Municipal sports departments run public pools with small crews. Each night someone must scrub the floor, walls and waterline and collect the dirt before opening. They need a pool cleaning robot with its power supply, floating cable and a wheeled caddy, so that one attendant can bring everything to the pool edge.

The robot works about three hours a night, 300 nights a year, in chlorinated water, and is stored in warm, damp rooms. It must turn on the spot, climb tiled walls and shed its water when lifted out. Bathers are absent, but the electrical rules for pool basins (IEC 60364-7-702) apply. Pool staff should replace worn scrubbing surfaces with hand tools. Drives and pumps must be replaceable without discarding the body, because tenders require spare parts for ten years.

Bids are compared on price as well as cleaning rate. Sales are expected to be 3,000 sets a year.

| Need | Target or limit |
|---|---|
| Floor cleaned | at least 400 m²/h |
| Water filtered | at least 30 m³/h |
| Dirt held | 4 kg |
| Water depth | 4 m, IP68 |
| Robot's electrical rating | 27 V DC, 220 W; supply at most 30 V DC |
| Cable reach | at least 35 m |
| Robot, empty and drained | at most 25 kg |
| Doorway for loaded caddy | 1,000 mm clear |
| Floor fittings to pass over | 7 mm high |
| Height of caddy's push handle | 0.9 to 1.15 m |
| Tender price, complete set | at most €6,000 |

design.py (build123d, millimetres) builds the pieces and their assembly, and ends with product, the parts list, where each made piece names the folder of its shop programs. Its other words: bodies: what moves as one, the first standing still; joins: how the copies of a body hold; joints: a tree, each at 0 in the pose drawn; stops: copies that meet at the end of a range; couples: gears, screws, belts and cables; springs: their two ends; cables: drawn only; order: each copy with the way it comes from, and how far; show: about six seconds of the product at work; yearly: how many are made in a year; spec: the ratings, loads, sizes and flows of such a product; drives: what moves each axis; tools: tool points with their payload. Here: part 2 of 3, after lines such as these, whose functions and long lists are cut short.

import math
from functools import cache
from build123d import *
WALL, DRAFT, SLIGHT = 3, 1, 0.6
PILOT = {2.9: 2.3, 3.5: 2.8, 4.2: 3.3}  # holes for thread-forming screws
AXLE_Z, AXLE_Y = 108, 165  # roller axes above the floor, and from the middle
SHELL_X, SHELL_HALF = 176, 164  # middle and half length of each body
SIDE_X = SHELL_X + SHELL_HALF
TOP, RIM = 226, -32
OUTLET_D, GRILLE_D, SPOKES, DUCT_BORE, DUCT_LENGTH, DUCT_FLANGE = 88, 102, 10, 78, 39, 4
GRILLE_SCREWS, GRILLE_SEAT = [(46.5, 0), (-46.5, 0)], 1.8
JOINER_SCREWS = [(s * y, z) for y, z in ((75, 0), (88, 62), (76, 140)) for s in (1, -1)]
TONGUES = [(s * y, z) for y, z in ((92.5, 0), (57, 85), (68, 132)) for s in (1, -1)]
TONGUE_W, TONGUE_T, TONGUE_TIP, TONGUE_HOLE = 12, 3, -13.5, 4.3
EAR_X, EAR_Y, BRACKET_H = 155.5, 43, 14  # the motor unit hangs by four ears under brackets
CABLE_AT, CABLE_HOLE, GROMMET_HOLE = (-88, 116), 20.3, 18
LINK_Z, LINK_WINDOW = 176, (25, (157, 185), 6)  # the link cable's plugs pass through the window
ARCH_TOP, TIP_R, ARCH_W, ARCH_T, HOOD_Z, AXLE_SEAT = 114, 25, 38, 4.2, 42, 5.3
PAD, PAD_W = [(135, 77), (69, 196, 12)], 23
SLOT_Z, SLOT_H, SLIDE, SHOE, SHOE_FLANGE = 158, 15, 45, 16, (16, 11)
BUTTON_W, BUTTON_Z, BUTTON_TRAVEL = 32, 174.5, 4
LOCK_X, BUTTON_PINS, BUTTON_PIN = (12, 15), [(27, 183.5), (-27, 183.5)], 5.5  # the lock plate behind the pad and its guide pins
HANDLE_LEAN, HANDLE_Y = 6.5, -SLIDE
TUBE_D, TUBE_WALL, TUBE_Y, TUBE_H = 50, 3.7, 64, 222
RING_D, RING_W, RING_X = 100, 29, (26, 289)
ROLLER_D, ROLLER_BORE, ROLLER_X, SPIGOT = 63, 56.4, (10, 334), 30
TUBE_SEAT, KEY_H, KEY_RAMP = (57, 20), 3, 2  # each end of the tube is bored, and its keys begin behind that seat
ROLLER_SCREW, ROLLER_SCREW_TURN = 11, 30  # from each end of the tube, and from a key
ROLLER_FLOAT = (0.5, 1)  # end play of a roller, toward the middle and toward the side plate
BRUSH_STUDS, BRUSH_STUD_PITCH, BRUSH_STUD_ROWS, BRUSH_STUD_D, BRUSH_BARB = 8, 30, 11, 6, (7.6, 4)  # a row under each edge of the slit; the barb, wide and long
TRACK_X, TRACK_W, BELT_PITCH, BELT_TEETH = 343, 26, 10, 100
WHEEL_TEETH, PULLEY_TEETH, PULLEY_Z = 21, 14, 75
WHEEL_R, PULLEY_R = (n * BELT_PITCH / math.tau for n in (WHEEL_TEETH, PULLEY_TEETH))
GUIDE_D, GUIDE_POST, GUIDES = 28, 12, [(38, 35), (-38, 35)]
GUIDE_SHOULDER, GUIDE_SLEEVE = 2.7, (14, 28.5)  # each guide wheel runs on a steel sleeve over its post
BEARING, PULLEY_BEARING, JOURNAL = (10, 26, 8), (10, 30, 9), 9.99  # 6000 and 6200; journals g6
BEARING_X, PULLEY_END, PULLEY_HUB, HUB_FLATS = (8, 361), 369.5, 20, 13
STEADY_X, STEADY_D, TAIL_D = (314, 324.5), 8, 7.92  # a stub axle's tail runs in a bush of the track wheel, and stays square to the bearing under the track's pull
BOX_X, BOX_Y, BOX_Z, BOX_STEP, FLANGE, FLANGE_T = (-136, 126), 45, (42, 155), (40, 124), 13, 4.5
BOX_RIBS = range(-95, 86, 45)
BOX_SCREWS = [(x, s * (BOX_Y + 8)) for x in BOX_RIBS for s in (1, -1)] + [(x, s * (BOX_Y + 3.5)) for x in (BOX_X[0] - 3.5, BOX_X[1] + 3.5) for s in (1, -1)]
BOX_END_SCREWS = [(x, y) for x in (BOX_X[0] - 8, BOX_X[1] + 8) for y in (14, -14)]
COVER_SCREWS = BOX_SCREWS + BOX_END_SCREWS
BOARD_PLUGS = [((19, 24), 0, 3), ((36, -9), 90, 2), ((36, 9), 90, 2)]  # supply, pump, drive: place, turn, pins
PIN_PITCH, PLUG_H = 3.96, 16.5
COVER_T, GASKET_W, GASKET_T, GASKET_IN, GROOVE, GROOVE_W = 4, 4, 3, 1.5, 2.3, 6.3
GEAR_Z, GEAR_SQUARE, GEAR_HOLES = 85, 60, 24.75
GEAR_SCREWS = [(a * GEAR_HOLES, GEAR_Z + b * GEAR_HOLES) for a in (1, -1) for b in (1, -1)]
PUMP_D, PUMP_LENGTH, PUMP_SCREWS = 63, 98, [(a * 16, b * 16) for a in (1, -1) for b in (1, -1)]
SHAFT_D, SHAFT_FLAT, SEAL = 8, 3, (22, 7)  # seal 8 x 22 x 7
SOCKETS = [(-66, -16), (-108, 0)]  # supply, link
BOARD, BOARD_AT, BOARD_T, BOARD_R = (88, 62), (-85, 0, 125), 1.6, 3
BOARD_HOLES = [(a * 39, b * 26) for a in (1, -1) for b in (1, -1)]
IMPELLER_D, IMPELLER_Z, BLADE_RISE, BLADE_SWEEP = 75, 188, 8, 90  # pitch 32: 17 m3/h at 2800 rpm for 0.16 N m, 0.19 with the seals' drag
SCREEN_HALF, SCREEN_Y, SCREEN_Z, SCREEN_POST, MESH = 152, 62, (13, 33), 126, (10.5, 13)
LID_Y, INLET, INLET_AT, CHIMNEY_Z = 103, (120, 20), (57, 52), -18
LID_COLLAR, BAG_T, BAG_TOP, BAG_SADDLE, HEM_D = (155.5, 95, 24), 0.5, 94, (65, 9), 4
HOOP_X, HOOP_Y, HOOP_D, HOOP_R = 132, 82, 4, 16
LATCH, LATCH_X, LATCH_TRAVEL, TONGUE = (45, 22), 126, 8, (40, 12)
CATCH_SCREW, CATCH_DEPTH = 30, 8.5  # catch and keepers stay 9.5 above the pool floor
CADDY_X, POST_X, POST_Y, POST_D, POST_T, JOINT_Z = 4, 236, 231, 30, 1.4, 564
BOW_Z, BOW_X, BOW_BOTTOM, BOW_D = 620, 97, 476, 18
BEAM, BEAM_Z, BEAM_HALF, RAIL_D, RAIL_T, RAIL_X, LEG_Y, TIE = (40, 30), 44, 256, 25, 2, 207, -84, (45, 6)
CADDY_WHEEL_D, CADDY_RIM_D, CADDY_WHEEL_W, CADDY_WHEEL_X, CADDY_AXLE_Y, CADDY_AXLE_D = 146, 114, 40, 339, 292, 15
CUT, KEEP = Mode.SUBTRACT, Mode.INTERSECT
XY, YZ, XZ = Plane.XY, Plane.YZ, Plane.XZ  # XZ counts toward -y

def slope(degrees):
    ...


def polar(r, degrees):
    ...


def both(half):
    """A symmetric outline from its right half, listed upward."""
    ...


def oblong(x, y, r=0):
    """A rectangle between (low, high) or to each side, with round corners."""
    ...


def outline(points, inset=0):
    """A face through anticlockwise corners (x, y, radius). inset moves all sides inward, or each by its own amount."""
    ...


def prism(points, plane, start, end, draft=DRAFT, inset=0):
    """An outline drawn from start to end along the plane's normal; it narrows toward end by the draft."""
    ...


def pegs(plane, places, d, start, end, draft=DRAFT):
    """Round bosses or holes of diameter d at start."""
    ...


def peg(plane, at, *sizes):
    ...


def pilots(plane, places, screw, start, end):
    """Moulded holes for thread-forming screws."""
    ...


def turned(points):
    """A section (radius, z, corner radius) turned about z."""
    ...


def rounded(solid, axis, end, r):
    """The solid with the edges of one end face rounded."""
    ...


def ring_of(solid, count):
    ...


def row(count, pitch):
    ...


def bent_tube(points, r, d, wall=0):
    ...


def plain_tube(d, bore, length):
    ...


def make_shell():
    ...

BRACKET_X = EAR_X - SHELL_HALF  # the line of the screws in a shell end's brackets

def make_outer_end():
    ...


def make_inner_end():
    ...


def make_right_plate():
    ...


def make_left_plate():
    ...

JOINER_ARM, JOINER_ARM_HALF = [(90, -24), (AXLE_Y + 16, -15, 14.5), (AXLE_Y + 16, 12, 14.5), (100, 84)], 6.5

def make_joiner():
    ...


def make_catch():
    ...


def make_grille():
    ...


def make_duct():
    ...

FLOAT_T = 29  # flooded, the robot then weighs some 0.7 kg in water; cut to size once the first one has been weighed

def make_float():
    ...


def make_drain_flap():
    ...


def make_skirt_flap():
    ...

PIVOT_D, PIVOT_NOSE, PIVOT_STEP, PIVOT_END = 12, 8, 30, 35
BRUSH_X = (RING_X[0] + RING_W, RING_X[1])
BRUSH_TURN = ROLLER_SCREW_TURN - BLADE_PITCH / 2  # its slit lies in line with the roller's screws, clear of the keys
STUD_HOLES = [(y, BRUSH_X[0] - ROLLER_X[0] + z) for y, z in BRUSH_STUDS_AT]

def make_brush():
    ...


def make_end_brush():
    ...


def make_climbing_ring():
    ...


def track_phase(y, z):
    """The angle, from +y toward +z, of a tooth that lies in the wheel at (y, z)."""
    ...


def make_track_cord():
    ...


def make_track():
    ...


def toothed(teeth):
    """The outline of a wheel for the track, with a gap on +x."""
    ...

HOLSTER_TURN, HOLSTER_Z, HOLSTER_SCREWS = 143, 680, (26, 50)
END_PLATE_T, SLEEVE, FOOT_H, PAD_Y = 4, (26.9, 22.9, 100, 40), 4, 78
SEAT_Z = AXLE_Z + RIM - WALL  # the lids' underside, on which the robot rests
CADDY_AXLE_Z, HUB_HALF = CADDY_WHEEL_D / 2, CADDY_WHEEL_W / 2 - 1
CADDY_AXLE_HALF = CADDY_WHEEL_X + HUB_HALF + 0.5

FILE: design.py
TIE_HALF = RAIL_X + RAIL_D / 2


@cache
def make_tie_bar():
    with BuildPart() as part:  # closes the cradle; its weight keeps the empty caddy from tipping back
        Box(2 * TIE_HALF, *TIE)
    return part.part


@cache
def make_leg():
    with BuildPart() as part:
        add(plain_tube(POST_D, POST_D - 2 * POST_T, SEAT_Z - 2 * FOOT_H))
        add(peg(XZ, (0, BEAM_Z - FOOT_H), RAIL_D, 0, -POST_D, 0), mode=CUT)
    return part.part


@cache
def make_foot():
    with BuildPart() as part:
        add(turned([(0, -FOOT_H), (POST_D / 2, -FOOT_H, 2), (POST_D / 2, 0), (POST_D / 2 - POST_T + 0.3, 0), (POST_D / 2 - POST_T + 0.3, 10, 1), (10.5, 10), (10, 0), (0, 0)]))
    return part.part


@cache
def make_saddle():
    high = SEAT_Z - BEAM_Z
    with BuildPart() as part:
        add(prism(oblong(12, 14, 4), XY, 7, high, 2))
        add(peg(XZ, (0, 0), RAIL_D, -20, 20, 0), mode=CUT)
        add([peg(XY, (0, 0), 10, high, RAIL_D / 2 + 4), peg(XY, (0, 0), 4.5, 0, high, 0)], mode=CUT)
    return part.part


@cache
def make_caddy_axle():
    with BuildPart() as part:
        Cylinder(CADDY_AXLE_D / 2, 2 * CADDY_AXLE_HALF)
        add([peg(XY, (0, 0), 6, s * CADDY_AXLE_HALF, s * (CADDY_AXLE_HALF - 16), 0) for s in (1, -1)], mode=CUT)
    return part.part


@cache
def make_spacer():
    return plain_tube(CADDY_AXLE_D + 5, CADDY_AXLE_D + 1, CADDY_WHEEL_X - HUB_HALF - BEAM_HALF - END_PLATE_T - 0.5)


HOLSTER = [(POST_D / 2, -10), (31, -10), (31, -30, 6), (58, -30, 6), (58, 30, 6), (31, 30, 6), (31, 10), (POST_D / 2, 10)]
HOLSTER_H = 60


@cache
def make_holster():
    """x counts from the axis of the caddy's tube."""
    with BuildPart() as part:
        add(prism(HOLSTER, XY, HOLSTER_H, 0, SLIGHT))
        add(prism(HOLSTER, XY, HOLSTER_H + 1, WALL, SLIGHT, 2.5), mode=CUT)
        add(prism(oblong((50, 62), 9), XY, HOLSTER_H + 1, 14), mode=CUT)
        add(pegs(YZ, [(0, z) for z in HOLSTER_SCREWS], 10, 17, POST_D / 2, 0))
        add(pegs(YZ, [(0, z) for z in HOLSTER_SCREWS], 4.5, 10, 20, 0), mode=CUT)
    return part.part


@cache
def make_remote():
    with BuildPart() as part:
        add(rounded(prism(oblong(26, (0, 118), 12), YZ, -9.5, 9, 0), Axis.X, -1, 4))
        add(pegs(YZ, [(y, z) for y in (-11, 11) for z in (72, 94)], 11, 9, 10.2, 0))
    return part.part


# ---------------------------------------------------------------- running gear

TEETH_X = TRACK_X - 0.5  # where the teeth of wheels and pulley begin
KEY_W, KEYS, SHOULDER_R = 3, 4, 30.2
ROLLER_LENGTH, ROLLER_SCREW_WAY = ROLLER_X[1] - ROLLER_X[0], Vector(polar(1, ROLLER_SCREW_TURN))


def radial_hole(z, d):
    return peg(YZ, (0, z), d, 19, ROLLER_D, 0).rotate(Axis.Z, ROLLER_SCREW_TURN)


def screw_rib(start, end):
    """A rib inside a wheel's spigot, for the screw that holds the tube."""
    return prism(oblong((23.5, 27), 3, 1), XY, start, end, SLIGHT).rotate(Axis.Z, ROLLER_SCREW_TURN)


@cache
def make_roller_tube():
    r, depth = TUBE_SEAT[0] / 2, TUBE_SEAT[1]
    with BuildPart() as part:
        with BuildSketch():
            Circle(ROLLER_D / 2)
            Circle(ROLLER_BORE / 2, mode=CUT)
            with PolarLocations(ROLLER_BORE / 2 + (1 - KEY_H) / 2, KEYS):
                Rectangle(KEY_H + 1, KEY_W)
        extrude(amount=ROLLER_LENGTH)
        seat = turned([(0, 0), (r + 0.5, 0), (r, 0.5), (r, depth), (ROLLER_BORE / 2 - KEY_H - 0.2, depth + KEY_RAMP), (0, depth + KEY_RAMP)])
        add([seat, seat.mirror(XY.offset(ROLLER_LENGTH / 2))], mode=CUT)
        add([radial_hole(z, 3.2) for z in (ROLLER_SCREW, ROLLER_LENGTH - ROLLER_SCREW)], mode=CUT)
        add([hole.rotate(Axis.Z, ROLLER_SCREW_TURN) for hole in pegs(YZ, STUD_HOLES, BRUSH_STUD_D, 0, ROLLER_D, 0)], mode=CUT)
    return part.part


SEAT_GRIP, SEAT_STOCK = 0.08, 0.6  # a bearing's seat is so much smaller than the bearing when bored, and as moulded


def wheel_middle(floor, way, finished):
    """Web with flood holes, and the bearing's seat, which opens toward way."""
    seat, mouth = (BEARING[1] - (SEAT_GRIP if finished else SEAT_STOCK)) / 2, floor + way * BEARING[2]
    section = [(10.5, floor - way * WALL), (27, floor - way * WALL), (27, floor), (16.3, floor), (16, mouth), (seat + 0.5, mouth), (seat, mouth - way * 0.5), (seat, floor), (10.5, floor)]
    return turned(section[::way]).cut(*pegs(XY, [polar(21, 60 * k) for k in range(6)], 7, floor - 5, floor + 5, 0))


SPIGOT_D, SPIGOT_STOCK = TUBE_SEAT[0] + 0.09, (0.3, 0.05)  # pressed into the tube; what the mould leaves on its radius, at the root and at the tip
SPIGOT_FIT = TUBE_SEAT[1] - 0.5


def spigot(start, way, finished):
    """The outside of a wheel's spigot: its fit is moulded with draft and turned straight; the slimmer nose takes the keys."""
    root, tip = (SPIGOT_D / 2 + (0 if finished else stock) for stock in SPIGOT_STOCK)
    nose = ROLLER_BORE / 2 - 0.3
    return [(r, start + way * z) for r, z in ((root, 0), (tip, SPIGOT_FIT - 2), (nose, SPIGOT_FIT), (nose - 0.1, SPIGOT - 1.5), (nose - 0.7, SPIGOT))]


def rib_window():
    """The way through the track wheel's web for the steel that forms the top of its rib."""
    return prism(oblong((22.4, 25.8), 3.3), XY, ROLLER_X[1] - TEETH_X, BEARING_X[1] - TEETH_X + 1, -DRAFT).rotate(Axis.Z, ROLLER_SCREW_TURN)


def key_slots(start, way):
    return ring_of(prism(oblong((23, 32), KEY_W / 2 + 0.15), XY, start + way * (SPIGOT_FIT + 0.3), start + way * (SPIGOT + 1), -SLIGHT), KEYS)


STEADY_Z = [x - TEETH_X for x in (*STEADY_X, BEARING_X[1] - WALL)]  # the bush's end, its throat, and the web that carries it


def steady(wall=0):
    """The funnel that leads the stub axle's tail from the bearing into its bush, as moulded, or with wall its outside."""
    (end, throat, web), bore = STEADY_Z, (STEADY_D - SEAT_STOCK) / 2 + wall
    return turned([(0, end), (bore, end), (bore + (throat - end) * slope(DRAFT), throat), (10.5 + wall, web), (0, web)])


@cache
def make_track_wheel(finished=True):
    r, tube, wide, floor = SPIGOT_D / 2 + SPIGOT_STOCK[0] + 0.02, ROLLER_X[1] - TEETH_X, TRACK_W + 0.8, BEARING_X[1] - TEETH_X
    with BuildPart() as part:
        add(prism(toothed(WHEEL_TEETH), XY, wide, 0, SLIGHT))
        add(turned([(0, tube - SPIGOT), *spigot(tube, -1, finished)[::-1], (r, tube), (r + (wide - tube) * slope(SLIGHT), wide), (0, wide)]))
        add(prism(toothed(WHEEL_TEETH), XY, wide, tube, SLIGHT) & peg(XY, (0, 0), 2 * SHOULDER_R, 0, tube))  # the teeth's roots run on as a shoulder for the tube
        add(peg(XY, (0, 0), 2 * WHEEL_R + 2, wide, wide + 2))
        add([peg(XY, (0, 0), 53, wide + 2, floor - 1), peg(XY, (0, 0), 51.6, tube - SPIGOT, floor - 1, SLIGHT)], mode=CUT)
        add([wheel_middle(floor, 1, finished), screw_rib(tube, tube - ROLLER_SCREW - 4), steady(2.5)])
        add([*key_slots(tube, -1), rib_window(), steady()], mode=CUT)
        if finished:
            add([radial_hole(tube - ROLLER_SCREW, PILOT[2.9]), peg(XY, (0, 0), STEADY_D, STEADY_Z[0], floor, 0)], mode=CUT)
    return part.part


@cache
def make_end_wheel(finished=True):
    floor = BEARING_X[0] + BEARING[2] - ROLLER_X[0]
    with BuildPart() as part:
        add(turned([(26, -2.5), (33, -2.5), (33.1, 0), *spigot(0, 1, finished), (25.8, SPIGOT), (25.4, floor + 1)]))
        add([wheel_middle(floor, -1, finished), screw_rib(floor + 1, ROLLER_SCREW + 4)])
        add(key_slots(0, 1), mode=CUT)
        if finished:
            add(radial_hole(ROLLER_SCREW, PILOT[2.9]), mode=CUT)
    return part.part


@cache
def make_track_flange():
    r, wide = SHOULDER_R + 0.3, TEETH_X - ROLLER_X[1]
    with BuildPart() as part:
        add(turned([(r, 0), (r + 1.7, 0), (r + 1.8, wide - 2), (r + 3.9, wide - 2), (r + 4, 0), (r + 5.6, 0, 0.8), (r + 5.7, wide), (r + 0.1, wide)]))
    return part.part


STUB = (BEARING_X[1] - 6, BEARING_X[1] + BEARING[2] + ROLLER_FLOAT[1], SIDE_X + ARCH_W - 7.5, SIDE_X + ARCH_W - AXLE_SEAT)  # the tail's root, shoulder, collar, back
STUB_LEAD, TAIL_CHAMFER = 2, 1  # they draw the roller into place against the track's pull
STUB_LENGTH, STUB_THREAD, STUB_DRILLED = STUB[3] - STEADY_X[0] + 2 * TAIL_CHAMFER, 12.5, 14.5
CENTRE_AXLE_D, CENTRE_COLLAR_D, CENTRE_SHOULDER, CENTRE_TIP = 13, 15, BEARING_X[0] - ROLLER_FLOAT[0], BEARING_X[0] + BEARING[2] + 1


@cache
def make_stub_axle():
    root, shoulder, collar = (STUB[3] - x for x in STUB[:3])
    r, tail, tip = JOURNAL / 2, TAIL_D / 2, STUB_LENGTH
    with BuildPart() as part:
        add(turned([(0, 0), (8.7, 0), (9, 0.3), (9, collar), (7, collar), (7, shoulder), (r, shoulder), (r, root - STUB_LEAD), (tail, root), (tail, tip - TAIL_CHAMFER), (tail - TAIL_CHAMFER, tip), (0, tip)]))
        add(turned([(0, 0), (3, 0), (3, STUB_THREAD), (2.5, STUB_THREAD), (2.5, STUB_DRILLED), (0, STUB_DRILLED + 1.5)]), mode=CUT)
    return part.part


@cache
def make_centre_axle():
    r, shoulder, tip = JOURNAL / 2, CENTRE_SHOULDER, CENTRE_TIP
    with BuildPart() as part:  # knurled where it sits in the joiner, and pressed in up to its collar
        add(turned([(0, 0), (CENTRE_AXLE_D / 2, 0), (CENTRE_AXLE_D / 2, shoulder - 0.4), (CENTRE_AXLE_D / 2 - 0.4, shoulder), (r, shoulder), (r, tip - 0.6), (r - 0.6, tip), (0, tip)]))
        mirror(about=XY)
        add(peg(XY, (0, 0), CENTRE_COLLAR_D, -JOINER_ARM_HALF, -shoulder, 0))
    return part.part


@cache
def make_guide_sleeve():
    return plain_tube(GUIDE_SLEEVE[0], GUIDE_POST, GUIDE_SLEEVE[1])


@cache
def make_guide_wheel():
    r, bore, half = GUIDE_D / 2, GUIDE_SLEEVE[0] / 2 + 0.15, (ARCH_W - 9.3) / 2
    with BuildPart() as part:
        add(turned([(bore, 0), (r, 0), (r - 0.15, half, 0.5), (r - 2.2, half), (r - 2.5, 1.3), (bore + 2.5, 1.3), (bore + 2.2, half), (bore + 0.15, half)]))
        mirror(about=XY)
    return part.part


GEAR_FACE = BOX_X[1] - 4.3
SHAFT_END, FLAT_LENGTH = SHELL_HALF - WALL - 1.5, 17.5
PULLEY_FLOOR, PULLEY_W = SHELL_X + SHAFT_END - TEETH_X, PULLEY_END - TEETH_X


HUB_BORE, HUB_FLAT = SHAFT_D + 0.04, SHAFT_FLAT + 0.02


def d_bore(start, end):
    """The hole for a motor shaft with its flat; it fits closely at the floor."""
    return peg(XY, (0, 0), HUB_BORE, end, start, -0.7) - prism(oblong((HUB_FLAT, SHAFT_D), SHAFT_D), XY, end, start, 0.7)


def hexagon(flats):
    return [polar(flats / math.sqrt(3), 60 * k) for k in range(6)]


@cache
def make_drive_hub():
    with BuildPart() as part:  # spreads the torque of the shaft's flat over the pulley's socket
        add(prism(hexagon(HUB_FLATS), XY, 0, FLAT_LENGTH, 0))
        add(peg(XY, (0, 0), HUB_BORE, 0, FLAT_LENGTH, 0) - prism(oblong((HUB_FLAT, SHAFT_D), SHAFT_D), XY, 0, FLAT_LENGTH, 0), mode=CUT)
    return part.part


@cache
def make_pulley(finished=True):
    hub, r, floor = PULLEY_FLOOR - FLAT_LENGTH, PULLEY_HUB / 2, PULLEY_W - PULLEY_BEARING[2]
    seat = (PULLEY_BEARING[1] - SEAT_GRIP) / 2
    with BuildPart() as part:
        add(prism(toothed(PULLEY_TEETH), XY, 0, PULLEY_W, SLIGHT))
        add(turned([(0, hub), (r - 0.8, hub), (r - 0.25, hub + 0.6), (r, -2), (PULLEY_R + 2, -2), (PULLEY_R + 2.1, 0), (0, 0)]))
        add(peg(XY, (0, 0), PULLEY_BEARING[1] - SEAT_STOCK, PULLEY_W, 1, 0.7), mode=CUT)
        add(ring_of(prism(oblong((12, 16), 1.2), XY, 0, floor, SLIGHT), 7))  # their tops are the bearing's shoulder
        add([prism(hexagon(HUB_FLATS + 0.2), XY, PULLEY_FLOOR + 0.3, hub, -SLIGHT), peg(XY, (0, 0), 5, hub, 0, 0), peg(XY, (0, 0), 13, 1, PULLEY_FLOOR + 3.3)], mode=CUT)
        if finished:
            add(turned([(0, floor), (seat, floor), (seat, PULLEY_W - 0.5), (seat + 0.5, PULLEY_W), (0, PULLEY_W)]), mode=CUT)
    return part.part


INNER_RING = {BEARING: 15.1, PULLEY_BEARING: 16.4}


@cache
def make_bearing_outer(size):
    return plain_tube(size[1], INNER_RING[size] + 0.2, size[2])


@cache
def make_bearing_inner(size):
    return plain_tube(INNER_RING[size], size[0], size[2])


# ---------------------------------------------------------------- handle lock

LOCK_PIN, SLIDER_CORE = 12, PAD_W - 2.5


@cache
def make_slider():
    flange = (LOCK_X[1] + 0.3, PAD_W - WALL - 1.7)
    with BuildPart() as part:
        add(prism(oblong(*SHOE_FLANGE, 3), YZ, *flange))
        add(prism(oblong(SHOE / 2 - 0.1, SLOT_H / 2 - 0.15, 7), YZ, flange[1], PAD_W + 0.5, SLIGHT))
        add([peg(YZ, (0, 0), PIVOT_D, PAD_W + 0.5, PIVOT_STEP), peg(YZ, (0, 0), PIVOT_NOSE + 0.1, PIVOT_STEP, PIVOT_END), peg(YZ, (0, 0), LOCK_PIN, flange[0], LOCK_X[0] + 0.3)])
        add([peg(YZ, (0, 0), PILOT[4.2] + 0.2, PIVOT_END, SLIDER_CORE, SLIGHT), peg(YZ, (0, 0), LOCK_PIN - WALL, LOCK_X[0], SLIDER_CORE)], mode=CUT)
    return part.part


@cache
def make_button():
    top = PAD[1][1] + 0.5
    with BuildPart() as part:
        add(prism(both([(SLIDE + 11, SLOT_Z - 10, 5), (SLIDE + 11, SLOT_Z + 10, 5), (34, PAD[1][1] - WALL - 0.4, 5)]), YZ, *LOCK_X))
        add(rounded(prism(oblong(BUTTON_W / 2, (BUTTON_Z, top), 3), YZ, LOCK_X[0], PAD_W + 0.2), Axis.X, -1, 2))
        add(prism(oblong(BUTTON_W / 2, (BUTTON_Z, top), 3), YZ, LOCK_X[0], PAD_W - 2.3, DRAFT, 2.5), mode=CUT)
        add(pegs(YZ, BUTTON_PINS, BUTTON_PIN, LOCK_X[0], -WALL - 0.5, SLIGHT))  # they carry the springs and run in the shell
        add(pegs(YZ, [(y, SLOT_Z) for y in row(3, SLIDE)], LOCK_PIN + 0.5, *LOCK_X, 0), mode=CUT)
    return part.part


SPRING = (0.6, 7.5, 5, 18)  # wire, outside, active coils, free length


@cache
def make_spring():
    return plain_tube(SPRING[1], SPRING[1] - 2 * SPRING[0], LOCK_X[0])


# ---------------------------------------------------------------- motor unit

BOX_PLAN = oblong(BOX_X, BOX_Y, 8)
SEAL_BOSS, SCREW_BOSS, SCREW_GROOVE = 2 * SEAL[1] + 1, 1, (7.9, 1.15)  # the groove takes an O-ring 4 x 1.5
EARS = [(a * EAR_X, b * EAR_Y) for a in (1, -1) for b in (1, -1)]
EAR_PLAY, SEAL_STOCK = 1.5, 0.5  # the ears at the drive end locate the unit, the others are forks with this play; the seal bores are moulded so much smaller
BOARD_POSTS = [(BOARD_AT[0] + x, y) for x, y in BOARD_HOLES]


def box_body(inset, start):
    """The box's outside, or with inset its room: high over pump and board, low over the gearmotor."""
    far = BOX_X[1] + 10
    side = [(BOX_X[0] - 10, start - 10), (far, start - 10), (far, BOX_STEP[1]), (BOX_STEP[0] + 8, BOX_STEP[1], 5), (BOX_STEP[0], BOX_Z[1], 6), (BOX_X[0] - 10, BOX_Z[1])]
    return prism(BOX_PLAN, XY, start, BOX_Z[1] + 5, DRAFT, inset) & prism(side, XZ, -BOX_Y - 5, BOX_Y + 5, 0, inset)


def lug_cores(more=0):
    """Blind pockets, outside the gasket, that core out the two screw lugs under the drive shaft."""
    start = BOX_X[1] - GASKET_IN + GASKET_W + 0.2
    return [prism(oblong((start, x - 3.5), (y - 1.8, y + 1.8)), XY, BOX_Z[0], BOX_Z[0] + 10 + more, SLIGHT, -more) for x, y in BOX_END_SCREWS[2:]]


@cache
def make_box(finished=True):
    low, top = BOX_Z
    ears, gusset = (EAR_PLAY + WALL - SHELL_HALF, SHELL_HALF - WALL - 0.4), EAR_Y - 7.3
    with BuildPart() as part:
        add(box_body(0, low))
        add(prism(BOX_PLAN, XY, low, low + FLANGE_T, DRAFT, -FLANGE))
        add(pegs(XY, BOX_SCREWS + BOX_END_SCREWS[:2], 7.8, low + 1, low + 13))
        add([prism(oblong((x + 2, BOX_X[0] + 1), (y - 1.3, y + 1.3)), XY, low + 1, low + 12) for x, y in BOX_END_SCREWS[:2]])
        add([prism(oblong((y - 3.6, y + 3.6), (low + 1, low + 13)), YZ, BOX_X[1] - 1, x + 3.6) for x, y in BOX_END_SCREWS[2:]])
        for x in BOX_RIBS:
            rib = prism(oblong((x - 1.6, x + 1.6), BOX_Y + 8), XY, low + 1, BOX_STEP[1] - 6, SLIGHT)
            add(rib & prism(both([(BOX_Y + 6, low), (BOX_Y, BOX_STEP[1] - 5)]), YZ, x - 5, x + 5, 0))
        for s in (1, -1):
            add(prism(oblong(ears, (s * EAR_Y - 9, s * EAR_Y + 9), 3), XY, low, low + FLANGE_T))
            rib = prism(oblong(ears, (s * gusset - 1.5, s * gusset + 1.5)), XY, low + 1, low + 32, SLIGHT)
            add(rib & prism([(ears[0], low), (ears[1], low), (BOX_X[1] - 3, low + 30), (BOX_X[0] + 3, low + 30)], XZ, -BOX_Y, BOX_Y, 0))
            cheek = s * (EAR_Y + 6.6)  # bears on the side of the shell's bracket
            add(prism(oblong((EAR_X - 5, EAR_X + 3), (cheek - 1.75, cheek + 1.75)), XY, low + FLANGE_T, low + FLANGE_T + 4, 10))
        add(pegs(YZ, GEAR_SCREWS, 12, BOX_X[1] - 4, BOX_X[1] + SCREW_BOSS) + pegs(XY, PUMP_SCREWS, 12, top, top + SCREW_BOSS))
        add([peg(YZ, (0, PULLEY_Z), SEAL[0] + 7.5, BOX_X[1] - 4, BOX_X[1] + SEAL_BOSS), peg(XY, (0, 0), SEAL[0] + 7.5, top, top + SEAL_BOSS)])
        add(box_body(WALL, low - 1), mode=CUT)
        # two upright rails that seat the gearmotor square to its shaft's bore; seat of the pump motor, posts for the board
        add([prism(oblong((GEAR_FACE, BOX_X[1] - 2), (y - 4, y + 4)), XY, GEAR_Z - GEAR_SQUARE / 2, GEAR_Z + GEAR_SQUARE / 2, 0) for y in (GEAR_HOLES, -GEAR_HOLES)])
        add(turned([(PUMP_D / 2 + 0.15, top - WALL), (PUMP_D / 2 + 0.3, top - 7), (PUMP_D / 2 + 2, top - 7), (PUMP_D / 2 + 2.2, top - WALL)]))
        add(pegs(XY, BOARD_POSTS, 6.8, top - WALL, BOARD_AT[2], SLIGHT))
        add(pilots(XY, BOARD_POSTS, 2.9, BOARD_AT[2], BOARD_AT[2] + 16) + pilots(XY, COVER_SCREWS, 3.5, low, low + 11), mode=CUT)
        add(lug_cores() + pegs(XY, EARS[:2], 4.3, low, low + FLANGE_T, 0), mode=CUT)
        add([prism(oblong((x - 10, x + 2.25 + EAR_PLAY), (y - 2.2, y + 2.2), 2), XY, low, low + FLANGE_T, -SLIGHT) for x, y in EARS[2:]], mode=CUT)
        for plane, places, face in ((YZ, GEAR_SCREWS, BOX_X[1] + SCREW_BOSS), (XY, PUMP_SCREWS, top + SCREW_BOSS)):
            add(pegs(plane, places, SCREW_GROOVE[0], face, face - SCREW_GROOVE[1], 0), mode=CUT)
        add(pegs(YZ, GEAR_SCREWS, 4.3, GEAR_FACE, BOX_X[1] + 2, -DRAFT) + pegs(XY, PUMP_SCREWS, 4.3, top - WALL, top, 0) + pegs(XY, SOCKETS, 20.3, top - WALL, top, 0), mode=CUT)
        for plane, at, face in ((YZ, (0, PULLEY_Z), BOX_X[1]), (XY, (0, 0), top)):
            mouth = face + SEAL_BOSS
            add([peg(plane, at, 16.2, face - 5, face, 0), peg(plane, at, SEAL[0] - SEAL_STOCK, mouth, face, 0.7), peg(plane, at, SEAL[0] + 1, mouth, mouth - 1.5, 30)], mode=CUT)
            if finished:
                add(peg(plane, at, SEAL[0], mouth, face, 0), mode=CUT)  # 22 H8, for seals to DIN 3760
        add(prism(BOX_PLAN, XY, low, low + GROOVE, 0, GASKET_IN - GROOVE_W) - prism(BOX_PLAN, XY, low, low + GROOVE, 0, GASKET_IN), mode=CUT)
    return part.part


@cache
def make_gasket():
    with BuildPart() as part:
        add(prism(BOX_PLAN, XY, 0, GASKET_T, 0, GASKET_IN - GASKET_W))
        add(prism(BOX_PLAN, XY, 0, GASKET_T, 0, GASKET_IN), mode=CUT)
    return part.part


SCREEN_POSTS, SCREEN_CUP = [(SCREEN_POST, 0), (-SCREEN_POST, 0)], 8
SACHET = oblong((64, 112), 16, 4)


@cache
def make_cover():
    posts = SCREEN_Z[0] + SCREEN_CUP - BOX_Z[0]
    with BuildPart() as part:
        add(prism(BOX_PLAN, XY, 0, -COVER_T, DRAFT, -FLANGE))
        add(prism(BOX_PLAN, XY, 0, 2, 5, WALL + 0.3) - prism(BOX_PLAN, XY, 0, 2, -5, WALL + 2.5))
        add(prism(BOX_PLAN, XY, -COVER_T, -COVER_T - 9, DRAFT, -1.6) - prism(BOX_PLAN, XY, -COVER_T, -COVER_T - 9, -DRAFT, 1.6))  # keeps the gasket squeezed between the screws
        add([prism(oblong((x - 1.3, x + 1.3), BOX_Y), XY, -COVER_T, -COVER_T - 6) for x in row(7, 36)] + [prism(oblong(BOX_X, 1.3), XY, -COVER_T, -COVER_T - 6)])
        add(pegs(XY, SCREEN_POSTS, 9, -COVER_T, posts))
        add(prism(SACHET, XY, 0, 5, DRAFT, -2) - prism(SACHET, XY, 0, 5, -SLIGHT, 0.3))
        add(pilots(XY, SCREEN_POSTS, 4.2, posts, -COVER_T) + pegs(XY, COVER_SCREWS, 3.9, 0, -COVER_T, 0), mode=CUT)
    return part.part


def screen_arch(up, half, wide=SCREEN_Y):
    """The room over the screen's underside, raised by up."""
    low, edge = (z + up for z in SCREEN_Z)
    section = Wire([Edge.make_three_point_arc((-SCREEN_Y, edge), (0, low), (SCREEN_Y, edge)), *Wire.make_polygon([(SCREEN_Y, edge), (SCREEN_Y, 80), (-SCREEN_Y, 80), (-SCREEN_Y, edge)], close=False).edges()])
    return Solid.extrude(YZ.offset(-half - 5) * Face(section), Vector(2 * half + 10, 0, 0)) & prism(oblong(half, wide - 0.01, 6), XY, SCREEN_RIM + up, 0)


SCREEN_RIM = SCREEN_Z[1] + 3


@cache
def make_screen():
    with BuildPart() as part:
        add(screen_arch(0, SCREEN_HALF))
        add(screen_arch(2.2, SCREEN_HALF - 2, SCREEN_Y - 2), mode=CUT)
        with BuildSketch():
            with Locations(*((x, y) for x in row(28, MESH[0]) for y in row(8, MESH[1]) if abs(abs(x) - SCREEN_POST) > 10 or abs(y) > 10)):
                Rectangle(MESH[0] - 4, MESH[1] - 4)
        extrude(amount=SCREEN_RIM, mode=CUT)
        add(pegs(XY, SCREEN_POSTS, 14.5, SCREEN_Z[0] + 1, SCREEN_Z[0] + SCREEN_CUP))
        add(pegs(XY, SCREEN_POSTS, 10, SCREEN_Z[0] - 1, SCREEN_Z[0] + SCREEN_CUP - 2.5) + pegs(XY, SCREEN_POSTS, 4.5, 0, SCREEN_RIM, 0), mode=CUT)
    return part.part


def helical(sector, radius, z):
    """A sector, from one angle to another, screwed up through a blade's rise."""
    section = Face(Wire([Edge.make_line((0, 0, z), (*polar(radius, sector[0]), z)), Edge.make_three_point_arc(*((*polar(radius, a), z) for a in (sector[0], sum(sector) / 2, sector[1]))), Edge.make_line((*polar(radius, sector[1]), z), (0, 0, z))]))
    return Solid.extrude_linear_with_rotation(section, (0, 0, z), (0, 0, BLADE_RISE), -BLADE_SWEEP)


IMPELLER_BORE, IMPELLER_H = 12, 20


def blade_fan():
    """A blade seen from above: its edges are cut off blunt."""
    return prism([(0, 0), *(polar(IMPELLER_D, a) for a in (3 - BLADE_SWEEP, -BLADE_SWEEP / 2, -3))], XY, 0, IMPELLER_H, 0)


def under_blade(radius):
    return (helical((-BLADE_SWEEP - 12, 0), radius, 2) - peg(XY, (0, 0), 13, 0, IMPELLER_H, 0)) & blade_fan()


@cache
def make_impeller():
    with BuildPart() as part:
        add(turned([(0, 0), (7.9, 0), (8, 2), (7.6, IMPELLER_H, 2), (0, IMPELLER_H)]))
        add(ring_of((helical((-13, 13), IMPELLER_D / 2, 2) - peg(XY, (0, 0), 12, 0, IMPELLER_H, 0)) & blade_fan(), 3))
        add(ring_of(under_blade(10) & peg(XY, (0, 0), 16.2, 2, IMPELLER_H, -DRAFT), 3))  # under the blades the hub tapers downward
        add([d_bore(0, IMPELLER_BORE), peg(XY, (0, 0), 4.5, 0, IMPELLER_H, 0), peg(XY, (0, 0), 8.4, IMPELLER_H, IMPELLER_BORE + WALL)], mode=CUT)
    return part.part


@cache
def make_board():
    with BuildPart() as part:
        with BuildSketch():
            RectangleRounded(*BOARD, BOARD_R)
            with Locations(*BOARD_HOLES):
                Circle(1.6, mode=CUT)
            with Locations(*(Vector(at) + Vector(polar(pin, turn)) for at, turn, pins in BOARD_PLUGS for pin in row(pins, PIN_PITCH))):
                Circle(0.85, mode=CUT)
        extrude(amount=BOARD_T)
    return part.part


# Motors: z is the shaft's axis, and z = 0 the face that they are mounted by.
GEAR_OFFSET, GEAR_LENGTH, GEAR_LEAD = GEAR_Z - PULLEY_Z, 88, (-76, 28)
GEAR_TAPPED = [(y, z - PULLEY_Z) for y, z in GEAR_SCREWS]
PUMP_LEAD, ARMATURE, ARMATURE_D = (-35, -92), (-16, -74), 38


def motor_shaft(length, flat):
    with BuildPart() as part:
        add(turned([(0, -10), (SHAFT_D / 2, -10), (SHAFT_D / 2, length - 0.5), (SHAFT_D / 2 - 0.5, length), (0, length)]))
        add(prism(oblong((SHAFT_FLAT, SHAFT_D), SHAFT_D), XY, length - flat, length, 0), mode=CUT)
    return part.part


@cache
def make_gearmotor():
    half, axis = GEAR_SQUARE / 2, (0, GEAR_OFFSET)
    with BuildPart() as part:
        add(prism(oblong(half, (GEAR_OFFSET - half, GEAR_OFFSET + half), 5), XY, 0, -7, 0))
        add([peg(XY, axis, 56, -7, -30, 0), peg(XY, axis, 52, -30, 12 - GEAR_LENGTH, 0), peg(XY, axis, 50, 12 - GEAR_LENGTH, -GEAR_LENGTH, 0), peg(XY, (0, 0), 16, 0, 2.5, 0)])
        add(prism(oblong((-15, -3), (GEAR_OFFSET - GEAR_LEAD[1], 0)), XY, GEAR_LEAD[0] - 4, GEAR_LEAD[0] + 4, 0))  # terminals
        add([peg(XY, (0, 0), SHAFT_D + 0.1, 3, -10.1, 0), *pegs(XY, GEAR_TAPPED, 4, 0, -7, 0)], mode=CUT)
    return part.part

@cache
def make_drive_shaft():
    return motor_shaft(SHAFT_END - GEAR_FACE, FLAT_LENGTH)


@cache
def make_pump_motor():
    with BuildPart() as part:
        add([peg(XY, (0, 0), PUMP_D, 0, 14 - PUMP_LENGTH, 0), peg(XY, (0, 0), PUMP_D - 3, 0, 3 - PUMP_LENGTH, 0), peg(XY, (0, 0), 24, 0, -PUMP_LENGTH, 0), peg(XY, (0, 0), 16, 0, 2.5, 0)])
        add(prism(oblong(38, 5), XY, 13 - PUMP_LENGTH, 1 - PUMP_LENGTH, 0).rotate(Axis.Z, 60))  # brush holders
        add(prism(oblong((PUMP_LEAD[0], -20), (3, 15)), XY, PUMP_LEAD[1] - 3, PUMP_LEAD[1] + 3, 0))  # terminals
        add([peg(XY, (0, 0), SHAFT_D + 0.1, 3, ARMATURE[1] - 10.1, 0), peg(XY, (0, 0), ARMATURE_D + 1, ARMATURE[0] + 0.1, ARMATURE[1] - 0.1, 0), *pegs(XY, PUMP_SCREWS, 4, 0, -9, 0)], mode=CUT)
    return part.part


PUMP_SHAFT = IMPELLER_Z + IMPELLER_BORE - BOX_Z[1] + WALL


@cache
def make_pump_shaft():
    with BuildPart() as part:
        add([motor_shaft(PUMP_SHAFT, IMPELLER_BORE), peg(XY, (0, 0), SHAFT_D, -10, ARMATURE[1] - 10, 0), peg(XY, (0, 0), ARMATURE_D, *ARMATURE, 0)])
        add(peg(XY, (0, 0), 4, PUMP_SHAFT, PUMP_SHAFT - 12, 0), mode=CUT)
    return part.part


@cache
def make_seal():
    with BuildPart() as part:
        add(turned([(SHAFT_D / 2 - 0.2, 0), (SEAL[0] / 2 + 0.1, 0), (SEAL[0] / 2 + 0.1, SEAL[1]), (9, SEAL[1]), (9, 2), (6, 2), (6, SEAL[1] - 1), (SHAFT_D / 2 - 0.2, SEAL[1] - 1)]))
    return part.part


@cache
def make_sachet():
    with BuildPart() as part:
        add(rounded(prism(SACHET, XY, 0, 9, 0), Axis.Z, -1, 3))
    return part.part


# ---------------------------------------------------------------- lid and bag; z = 0 is the shell's rim

LID_HALF = SHELL_HALF - 0.3
INLETS = [INLET_AT, (-INLET_AT[0], -INLET_AT[1])]
FLAP_SCREWS, CHIMNEY, LATCH_GUIDE = [(x, INLET[1] / 2 + 7.5) for x in row(2, 84)], CHIMNEY_Z - RIM, 6
FLAP_T, STRIP_T, HOOP_SOCKET = 1.5, 1, 16


@cache
def make_lid():
    plan, collar = oblong(LID_HALF, LID_Y, 15), oblong(*LID_COLLAR)
    inlet = [(x + INLET_AT[0], y + INLET_AT[1], r) for x, y, r in oblong(INLET[0] / 2, INLET[1] / 2, 2)]
    slot = oblong((LATCH_X - LATCH_TRAVEL - 4.05, LATCH_X + 4.05), 4.2, 4)
    screws = [(x + INLET_AT[0], y + INLET_AT[1]) for x, y in FLAP_SCREWS]
    hoops = [(HOOP_X, HOOP_Y), (HOOP_X, -HOOP_Y)]
    with BuildPart() as part:
        add(prism(plan, XY, 0, -2 * WALL))
        add(prism(plan, XY, -2 * WALL, -WALL, 5, WALL), mode=CUT)
        add(prism(collar, XY, 0, 18) - prism(collar, XY, 18, 0, DRAFT, 2.4))
        add([prism(oblong((x - 1.1, x + 1.1), 36), XY, 0, 8) for x in row(3, 90)] + [prism(oblong(108, 1.1), XY, 0, 8)])
        for turn in (0, 180):
            with Locations(Rot(0, 0, turn)):
                add([prism(inlet, XY, 0, CHIMNEY, DRAFT, -2.8), prism(slot, XY, 0, LATCH_GUIDE, DRAFT, -3.4), *pegs(XY, screws, 7.6, 0, CHIMNEY), *pegs(XY, hoops, 9.5, 0, HOOP_SOCKET)])
                add([prism(oblong((LATCH_X - 32, LATCH_X + 24), (y - 1, y + 1)), XY, -WALL, -5.5) for y in row(2, LATCH[1] + 2.5)])
                add([prism(inlet, XY, -WALL, CHIMNEY), prism(slot, XY, LATCH_GUIDE, -WALL, -SLIGHT), prism(oblong((LID_HALF - 5, LID_HALF + 5), 17, 2), XY, -7, 1)], mode=CUT)
                add(pilots(XY, screws, 3.5, CHIMNEY, 1) + pegs(XY, hoops, HOOP_D + 0.4, HOOP_SOCKET, 0, SLIGHT), mode=CUT)
    return part.part


LATCH_STEM = LATCH_GUIDE + 0.7


@cache
def make_latch():
    with BuildPart() as part:
        add(prism(oblong(LATCH[0] / 2, LATCH[1] / 2, 2), XY, -WALL, -6.2))
        add(prism(oblong((0, TONGUE[0]), TONGUE[1] / 2, 2), XY, -WALL, -6.2))
        add([prism(oblong((x - 1, x + 1), 8), XY, -6.2, -7.2, 15) for x in row(5, 6)])
        add(peg(XY, (0, 0), 8, -WALL, LATCH_STEM, SLIGHT))
        add(pilots(XY, [(0, 0)], 4.2, LATCH_STEM, -4), mode=CUT)
        add(prism([(TONGUE[0] - 2, -6.2), (TONGUE[0], -6.2), (TONGUE[0], -5.2)], XZ, -TONGUE[1], TONGUE[1], 0), mode=CUT)  # lead-in
    return part.part


INLET_FLAP = oblong(INLET[0] / 2 + 5, (-INLET[1] / 2 - 5, INLET[1] / 2 + 14), 3)
STRIP = oblong(INLET[0] / 2, (INLET[1] / 2 + 2, INLET[1] / 2 + 13), 3)


def drilled_sheet(points, thickness):
    with BuildPart() as part:
        with BuildSketch():
            add(outline(points))
            with Locations(*FLAP_SCREWS):
                Circle(2, mode=CUT)
        extrude(amount=thickness)
    return part.part


@cache
def make_inlet_flap():
    return drilled_sheet(INLET_FLAP, FLAP_T)


@cache
def make_strip():
    return drilled_sheet(STRIP, STRIP_T)


HOOP_PATH = [(x, 0, z) for x, z in both([(HOOP_X, 0), (HOOP_X, BAG_TOP - RIM - HOOP_D / 2)])]


@cache
def make_hoop():
    return bent_tube(HOOP_PATH, HOOP_R, HOOP_D)


BAG_GRIP = 0.05  # its hem is stretched over the lid's collar


BAG_HIGH, BAG_FLOOR, BAG_BENDS, BAG_SEAM = BAG_TOP - RIM, BAG_SADDLE[1] - RIM, (12, 5), 0.1


def bag_plan(out):
    """The lid's collar, drawn up past the top of the bag."""
    return prism(oblong(*LID_COLLAR), XY, 0, BAG_HIGH + 5, 0, BAG_GRIP - out)


def bag_section(out):
    """Two lobes over the hoops, with a saddle under the motor unit."""
    section = both([(LID_Y, -10), (LID_Y, BAG_HIGH), (BAG_SADDLE[0], BAG_HIGH, BAG_BENDS[1]), (BAG_SADDLE[0], BAG_FLOOR, BAG_BENDS[0])])
    return prism(section, YZ, -SHELL_HALF, SHELL_HALF, 0, -out)


@cache
def make_bag():
    with BuildPart() as part:  # the side panel, sewn into a ring; the seams are drawn without their allowances
        add((bag_plan(BAG_T) - bag_plan(0)) & bag_section(0))
        add(prism(oblong(BAG_SEAM / 2, (0, LID_Y)), XY, 0, BAG_HIGH, 0), mode=CUT)
    return part.part


@cache
def make_bag_top():
    with BuildPart() as part:  # sewn to the side panel all round
        add((bag_section(BAG_T) - bag_section(0)) & bag_plan(BAG_T))
    return part.part


@cache
def make_hem_cord():
    path = outline(oblong(*LID_COLLAR), 0.15 - BAG_T - HEM_D / 2).outer_wire()
    with BuildPart() as part:
        with BuildSketch(Plane(path @ 0, z_dir=path % 0)):
            Circle(HEM_D / 2)
        sweep(path=path)
    return part.part


# ---------------------------------------------------------------- connectors and fasteners

CABLE_D, LINK_D, WIRE_D, SOCKET_TAIL, PLUG_TAIL = 14, 8, 2.4, 13, 32
RING_GROOVE = [(10, 1.5), (12.6, 1.5), (12.6, 0), (13.5, 0)]  # under a flange, for an O-ring 20 x 2


@cache
def make_socket():
    with BuildPart() as part:
        add(turned([(0, -SOCKET_TAIL), (10, -SOCKET_TAIL), *RING_GROOVE, (13.5, 3), (9, 3), (9, 13), (6.5, 13), (6.5, 5), (0, 5)]))
        add(prism(oblong((5, 7), 1), XY, 5, 12, 0))  # key
    return part.part


@cache
def make_plug(cable_d):
    """An angled plug that is moulded onto its cable."""
    tail, axis = cable_d + 7, LINK_Z - BOX_Z[1]
    r, top = max(10.5, tail / 2 + 1.5), axis + tail / 2 + 1
    with BuildPart() as part:
        add(turned([(9, 3), (13, 3), (13, 13), (r, 14), (r, top, 4), (0, top), (0, 13), (9, 13)]))
        add(peg(YZ, (0, axis), tail, 0, PLUG_TAIL) - peg(XY, (0, 0), 18, 0, 13, 0))
    return part.part


@cache
def make_supply_plug():
    with BuildPart() as part:
        add(turned([(12, 0), (16, 0), (16, 14), (12, 16), (12, 22), (16, 24), (15, 42), (CABLE_D / 2 + 2.5, 72), (0, 72), (0, 11), (12, 11)]))
        add(ring_of(prism(oblong((15.2, 17), 1.2), XY, 3, 15, 0), 12), mode=CUT)  # flutes of the coupling ring
    return part.part


@cache
def make_blanking_plug():
    with BuildPart() as part:
        add(turned([(0, -10), (10, -10), *RING_GROOVE, (13, 3.5), (0, 3.5)]))
        add(prism(oblong(8, 1), XY, 1.5, 4, 0), mode=CUT)
    return part.part


CLAMP_LENGTH, CLAMP_SCREW, CLAMP_BITE = 24, (-10, 13.5), 0.7
CLAMP_LUG, CLAMP_BOSS = 4, 12.5  # heights over the cable's axis


@cache
def make_cable_clamp():
    """One of two like halves that are screwed shut round the cable, with their ribs in its jacket, and bear on the inside of the shell at x = 0."""
    r, bore, (x, y) = CABLE_HOLE / 2 - 0.15, CABLE_D / 2 + 0.1, CLAMP_SCREW
    ribs = [p for z in row(3, 7) for p in ((bore, x + z - 1.5), (bore - 0.1 - CLAMP_BITE, x + z - 0.4), (bore - 0.1 - CLAMP_BITE, x + z + 0.4), (bore, x + z + 1.5))]
    with BuildPart() as part:
        add(peg(YZ, (0, 0), 2 * r, -CLAMP_LENGTH, WALL, 0) & prism(oblong((-CLAMP_LENGTH, WALL), r + 1), XY, 0, r + 1))
        add([prism(oblong((x - 6, 0), y + 5, 1), XY, 0, CLAMP_LUG), prism(oblong((-WALL, 0), y + 5, 1), XY, 0, 12), peg(XY, (x, y), 9, 0, CLAMP_BOSS)])
        add(Location(YZ) * turned([(0, WALL), (0, -CLAMP_LENGTH), (bore + 0.6, -CLAMP_LENGTH), (bore, 1.5 - CLAMP_LENGTH), *ribs, (bore, WALL - 1.5), (bore + 0.6, WALL)]), mode=CUT)
        add([*pilots(XY, [(x, y)], 4.2, 0, CLAMP_BOSS), peg(XY, (x, -y), 4.5, 0, CLAMP_LUG, -SLIGHT)], mode=CUT)
    return part.part


@cache
def make_lock_nut():
    with BuildPart() as part:
        with BuildSketch():
            RegularPolygon(13, 6, major_radius=False)
            Circle(10, mode=CUT)
        extrude(amount=6)
    return part.part


@cache
def make_grommet():
    r = GROMMET_HOLE / 2 + 0.2
    with BuildPart() as part:
        add(turned([(CABLE_D / 2, -WALL - 1), (r, -WALL - 1), (r, 0), (r + 3, 0), (r + 2.5, 3, 1), (CABLE_D / 2, 5)]))
    return part.part


@cache
def make_board_plug(pins):
    with BuildPart() as part:
        Box(pins * PIN_PITCH, 8.5, PLUG_H, align=(Align.CENTER, Align.CENTER, Align.MIN))
        add(prism(oblong(2, (4.25, 5.5)), XY, 6, PLUG_H - 1, 0))  # catch
    return part.part


SWIVEL = (92, 24)  # housing and rotor


@cache
def make_swivel():
    with BuildPart() as part:
        add(turned([(8.1, 0), (16, 0, 3), (16, SWIVEL[0] - 10), (17, SWIVEL[0] - 10), (17, SWIVEL[0], 3), (0, SWIVEL[0]), (0, 20.1), (11.1, 20.1), (11.1, 11.9), (8.1, 11.9)]))
    return part.part


@cache
def make_swivel_rotor():
    with BuildPart() as part:
        add(turned([(0, -SWIVEL[1]), (10, -SWIVEL[1], 2), (10, -0.1), (8, -0.1), (8, 12), (11, 12), (11, 20), (0, 20)]))
    return part.part


@cache
def make_cable_float():
    with BuildPart() as part:
        add(turned([(CABLE_D / 2, -26), (11, -26), (20, -10, 20), (20, 10, 20), (11, 26), (CABLE_D / 2, 26)]))
    return part.part


@cache
def make_tapping_screw(d, length):
    head, high = 0.95 * d, 0.8 * d
    with BuildPart() as part:
        add(turned([(0, -length), (0.1 * d, -length), (d / 2, 0.8 * d - length), (d / 2, 0), (head, 0), (head, high, high / 2), (0, high)]))
        add([prism(oblong(a * d, b * d), XY, high, high / 2, 0) for a, b in ((0.45, 0.1), (0.1, 0.45))], mode=CUT)
    return part.part


@cache
def make_machine_screw(d, length, head, high, round_by):
    with BuildPart() as part:
        add(turned([(0, -length), (0.4 * d, -length), (d / 2, 0.1 * d - length), (d / 2, 0), (head / 2, 0), (head / 2, high, round_by), (0, high)]))
        with BuildSketch(XY.offset(high)):
            RegularPolygon(0.35 * d, 6, major_radius=False)
        extrude(amount=-0.55 * high, mode=CUT)
    return part.part


@cache
def make_flanged_screw():
    with BuildPart() as part:  # ISO 7380-2 M4 x 12
        add([make_machine_screw(4, 12, 7.6, 2.2, 1.3), peg(XY, (0, 0), 9.4, 0, 0.8, 0)])
    return part.part


@cache
def make_countersunk_screw():
    with BuildPart() as part:
        add(turned([(0, -16), (2.4, -16), (3, -15.4), (3, -3.72), (6.72, 0), (0, 0)]))
        with BuildSketch():
            RegularPolygon(2, 6, major_radius=False)
        extrude(amount=-2.6, mode=CUT)
    return part.part


@cache
def make_washer(bore, d, thickness):
    return plain_tube(d, bore, thickness)


@cache
def make_o_ring(bore, cord):
    with BuildPart() as part:
        Torus((bore + cord) / 2, cord / 2)
    return part.part


# ---------------------------------------------------------------- where everything stands

X, Y, Z = Vector(1, 0, 0), Vector(0, 1, 0), Vector(0, 0, 1)
ALONG_X = Location(YZ)
SIDES = [Pos(0, 0, AXLE_Z) * Rot(0, 0, turn) for turn in (0, 180)]  # right, left
BODIES = [side * Pos(SHELL_X, 0, 0) for side in SIDES]
ENDS = [side * Pos(SIDE_X, 0, 0) for side in SIDES]
INNER_ENDS = [body * Rot(0, 0, 180) * Pos(SHELL_HALF, 0, 0) for body in BODIES]
LIDS = [body * Pos(0, 0, RIM) for body in BODIES]
LID_HALVES = [lid * Rot(0, 0, turn) for lid in LIDS for turn in (0, 180)]
AXLES = [side * Pos(0, y, 0) * ALONG_X for side in SIDES for y in (-AXLE_Y, AXLE_Y)]
ROLLERS = [axle * Rot(0, 0, track_phase(y, 0)) for axle, y in zip(AXLES, (-AXLE_Y, AXLE_Y) * 2)]
ROLLER_ENDS = [r * end for r in ROLLERS for end in (Pos(0, 0, ROLLER_X[0]), Pos(0, 0, ROLLER_X[1]) * Rot(0, 0, 2 * ROLLER_SCREW_TURN) * Rot(180, 0, 0))]
DRIVES = [body * Pos(GEAR_FACE, 0, PULLEY_Z) * ALONG_X for body in BODIES]
OUTPUTS = [drive * Rot(0, 0, track_phase(0, PULLEY_Z)) for drive in DRIVES]
PULLEY_OUT = TEETH_X - SHELL_X - GEAR_FACE
PUMPS = [body * Pos(0, 0, BOX_Z[1] - WALL) for body in BODIES]
BOARDS = [body * Pos(*BOARD_AT) * Rot(180, 0, 0) for body in BODIES]
BOARD_SOCKETS = [[board * Pos(*at, BOARD_T) * Rot(0, 0, turn) for board in BOARDS for at, turn, n in BOARD_PLUGS if n == pins] for pins in (3, 2)]
PORTS = [BODIES[k] * Pos(*SOCKETS[n], BOX_Z[1]) for k, n in ((0, 0), (0, 1), (1, 1), (1, 0))]  # supply, link, link, blanked
SPARE_ENTRY = ENDS[1] * Pos(-WALL, *CABLE_AT) * Rot(0, -90, 0)
CLAMPS = [ENDS[0] * Pos(-WALL, *CABLE_AT) * Rot(turn, 0, 0) for turn in (90, -90)]
PIVOTS = [Pos(0, HANDLE_Y, AXLE_Z + SLOT_Z) * Rot(0, 0, turn) * Pos(SIDE_X, 0, 0) for turn in (0, 180)]
HANDLE = Pos(0, HANDLE_Y, AXLE_Z + SLOT_Z) * Rot(-HANDLE_LEAN, 0, 0)
HANDLE_TUBES = [HANDLE * Pos(0, y, TUBE_H) for y in (-TUBE_Y, TUBE_Y)]
CADDY = Pos(CADDY_X, 0, 0)
POSTS = [CADDY * Pos(x, POST_Y, 0) for x in (POST_X, -POST_X)]
RAILS = [CADDY * Pos(x, 0, 0) for x in (RAIL_X, -RAIL_X)]
CADDY_ENDS = [CADDY * Pos(0, CADDY_AXLE_Y, CADDY_AXLE_Z) * Rot(0, turn, 0) for turn in (90, -90)]
MOUNTING = CADDY * Pos(0, POST_Y + BOW_D / 2, 0)
SUPPLY = MOUNTING * Pos(0, 8, 0)
HOLSTERED = POSTS[1] * Pos(0, 0, HOLSTER_Z) * Rot(0, 0, HOLSTER_TURN)
SWIVEL_AT, FLOAT_AT = Vector(22, 206, 726), Vector(-135, 206, 716)
WASHER_T = 1.2


def head(way, *at):
    """The place of a screw or washer whose head looks that way."""
    return Location(Plane(at, z_dir=way))


if __name__ == "__main__":
    tapping = make_tapping_screw
    motor_seats = [[b * head(X, BOX_X[1] + SCREW_BOSS, *p) for p in GEAR_SCREWS] + [b * Pos(*p, BOX_Z[1] + SCREW_BOSS) for p in PUMP_SCREWS] for b in BODIES]
    pulley_seats = [d * Pos(0, 0, PULLEY_OUT + PULLEY_W - PULLEY_BEARING[2]) for d in DRIVES]
    assembly = Compound(children=[
        *[b * make_shell() for b in BODIES],  # Shell
        *[e * make_outer_end() for e in ENDS],  # Outer shell end
        *[e * make_inner_end() for e in INNER_ENDS],  # Inner shell end
        ENDS[0] * make_right_plate(),  # Right side plate-1
        ENDS[1] * make_left_plate(),  # Left side plate-1
        *[e * head(-Z, BRACKET_X, y, z - TONGUE_T) * tapping(4.2, 16) for e in ENDS for y, z in TONGUES],  # Plate screw
        SIDES[0] * make_joiner(),  # Joiner-1
        *[e * head(-X, -WALL, *p) * tapping(4.2, 13) for e in INNER_ENDS for p in JOINER_SCREWS],  # Joiner screw
        SIDES[0] * Pos(0, 0, RIM) * make_catch(),  # Centre catch-1
        *[s * head(-Z, 0, CATCH_SCREW, RIM - 3.5) * tapping(4.2, 16) for s in SIDES],  # Catch screw
        *[b * Pos(0, 0, TOP) * make_grille() for b in BODIES],  # Grille
        *[b * Pos(0, 0, TOP - WALL) * make_duct() for b in BODIES],  # Duct
        *[b * Pos(*p, TOP + GRILLE_SEAT) * tapping(2.9, 13) for b in BODIES for p in GRILLE_SCREWS],  # Grille screw
        *[b * Pos(0, 0, TOP - WALL - DUCT_FLANGE - FLOAT_T) * make_float() for b in BODIES],  # Trim float
        *[b * Rot(0, 0, turn) * make_drain_flap() for b in BODIES for turn in (0, 180)],  # Drain flap
        *[b * Rot(0, 0, turn) * make_skirt_flap() for b in BODIES for turn in (0, 180)],  # Skirt flap

        *[b * make_box() for b in BODIES],  # Motor box
        *[b * Pos(0, 0, BOX_Z[0] + GROOVE - GASKET_T) * make_gasket() for b in BODIES],  # Gasket
        *[b * Pos(0, 0, BOX_Z[0]) * make_cover() for b in BODIES],  # Box cover
        *[b * head(-Z, *p, BOX_Z[0] - COVER_T) * tapping(3.5, 13) for b in BODIES for p in COVER_SCREWS],  # Cover screw
        *[b * head(-Z, *p, BOX_Z[0]) * tapping(4.2, 16) for b in BODIES for p in EARS],  # Unit screw
        *[d * make_gearmotor() for d in DRIVES],  # Gearmotor
        *[o * make_drive_shaft() for o in OUTPUTS],  # Gearmotor output
        *[p * make_pump_motor() for p in PUMPS],  # Pump motor
        *[p * make_pump_shaft() for p in PUMPS],  # Pump rotor
        *[s * Pos(0, 0, -SCREW_GROOVE[1] / 2) * make_o_ring(4, 1.5) for seats in motor_seats for s in seats],  # Screw seal
        *[s * make_flanged_screw() for seats in motor_seats for s in seats],  # Motor screw
        *[b * s * Pos(0, 0, k * SEAL[1]) * make_seal() for b in BODIES for s in (head(X, BOX_X[1], 0, PULLEY_Z), Pos(0, 0, BOX_Z[1])) for k in (0, 1)],  # Shaft seal
        *[b * Pos(0, 0, IMPELLER_Z) * make_impeller() for b in BODIES],  # Impeller
        *[b * Pos(0, 0, IMPELLER_Z + IMPELLER_BORE + WALL) * make_machine_screw(4, 12, 7, 4, 0.4) for b in BODIES],  # Impeller screw
        *[b * make_board() for b in BOARDS],  # Board
        *[b * Pos(*p, BOARD_T) * tapping(2.9, 9.5) for b in BOARDS for p in BOARD_HOLES],  # Board screw
        *[s * make_board_plug(3) for s in BOARD_SOCKETS[0]],  # Supply connector
        *[s * make_board_plug(2) for s in BOARD_SOCKETS[1]],  # Motor connector
        *[b * Pos(0, 0, BOX_Z[0]) * make_sachet() for b in BODIES],  # Desiccant
        *[p * make_socket() for p in PORTS[:3]],  # Socket
        PORTS[0] * Rot(0, 0, -90) * make_plug(CABLE_D),  # Main plug-1
        *[p * Rot(0, 0, 90) * make_plug(LINK_D) for p in PORTS[1:3]],  # Plug
        *[p * make_blanking_plug() for p in (PORTS[3], SPARE_ENTRY)],  # Blanking plug
        *[p * Pos(0, 0, RING_GROOVE[0][1] / 2) * make_o_ring(20, 2) for p in PORTS],  # Socket seal
        *[c * make_cable_clamp() for c in CLAMPS],  # Cable clamp
        *[c * Pos(CLAMP_SCREW[0], -CLAMP_SCREW[1], CLAMP_LUG) * tapping(4.2, 16) for c in CLAMPS],  # Clamp screw
        *[p * Pos(0, 0, -WALL - 6) * make_lock_nut() for p in (*PORTS, SPARE_ENTRY)],  # Lock nut
        ENDS[0] * head(X, PAD_W, *CABLE_AT) * make_grommet(),  # Grommet-1
        *[b * make_screen() for b in BODIES],  # Screen
        *[b * head(-Z, *p, SCREEN_Z[0] + SCREEN_CUP - 2.5) * tapping(4.2, 16) for b in BODIES for p in SCREEN_POSTS],  # Screen screw

        *[o * Pos(0, 0, PULLEY_OUT) * make_pulley() for o in OUTPUTS],  # Drive pulley
        *[o * Pos(0, 0, PULLEY_OUT + PULLEY_FLOOR - FLAT_LENGTH) * make_drive_hub() for o in OUTPUTS],  # Drive hub
        *[s * make_bearing_outer(PULLEY_BEARING) for s in pulley_seats],  # Pulley bearing outer ring
        *[s * make_bearing_inner(PULLEY_BEARING) for s in pulley_seats],  # Pulley bearing inner ring
        *[e * head(X, GUIDE_SHOULDER, *p) * make_guide_sleeve() for e in ENDS for p in GUIDES],  # Guide sleeve
        *[e * head(X, (ARCH_W - 3.3) / 2, *p) * make_guide_wheel() for e in ENDS for p in GUIDES],  # Guide wheel
        *[s * ALONG_X * Pos(0, 0, TRACK_X) * make_track() for s in SIDES],  # Track
        *[s * ALONG_X * Pos(0, 0, TRACK_X) * make_track_cord() for s in SIDES],  # Track cord
        *[r * Pos(0, 0, ROLLER_X[0]) * make_roller_tube() for r in ROLLERS],  # Roller tube
        *[r * Pos(0, 0, ROLLER_X[0]) * make_end_wheel() for r in ROLLERS],  # End wheel
        *[r * Pos(0, 0, TEETH_X) * make_track_wheel() for r in ROLLERS],  # Track wheel
        *[r * Pos(0, 0, ROLLER_X[1]) * make_track_flange() for r in ROLLERS],  # Track flange
        *[r * Pos(0, 0, BRUSH_X[0]) * Rot(0, 0, BRUSH_TURN) * make_brush() for r in ROLLERS],  # Brush
        *[e * make_end_brush() for e in ROLLER_ENDS],  # End brush
        *[e * head(ROLLER_SCREW_WAY, *(ROLLER_SCREW_WAY * ROLLER_D / 2 + Z * ROLLER_SCREW)) * tapping(2.9, 9.5) for e in ROLLER_ENDS],  # Roller screw
        *[r * Pos(0, 0, x) * make_climbing_ring() for r in ROLLERS for x in RING_X],  # Climbing ring
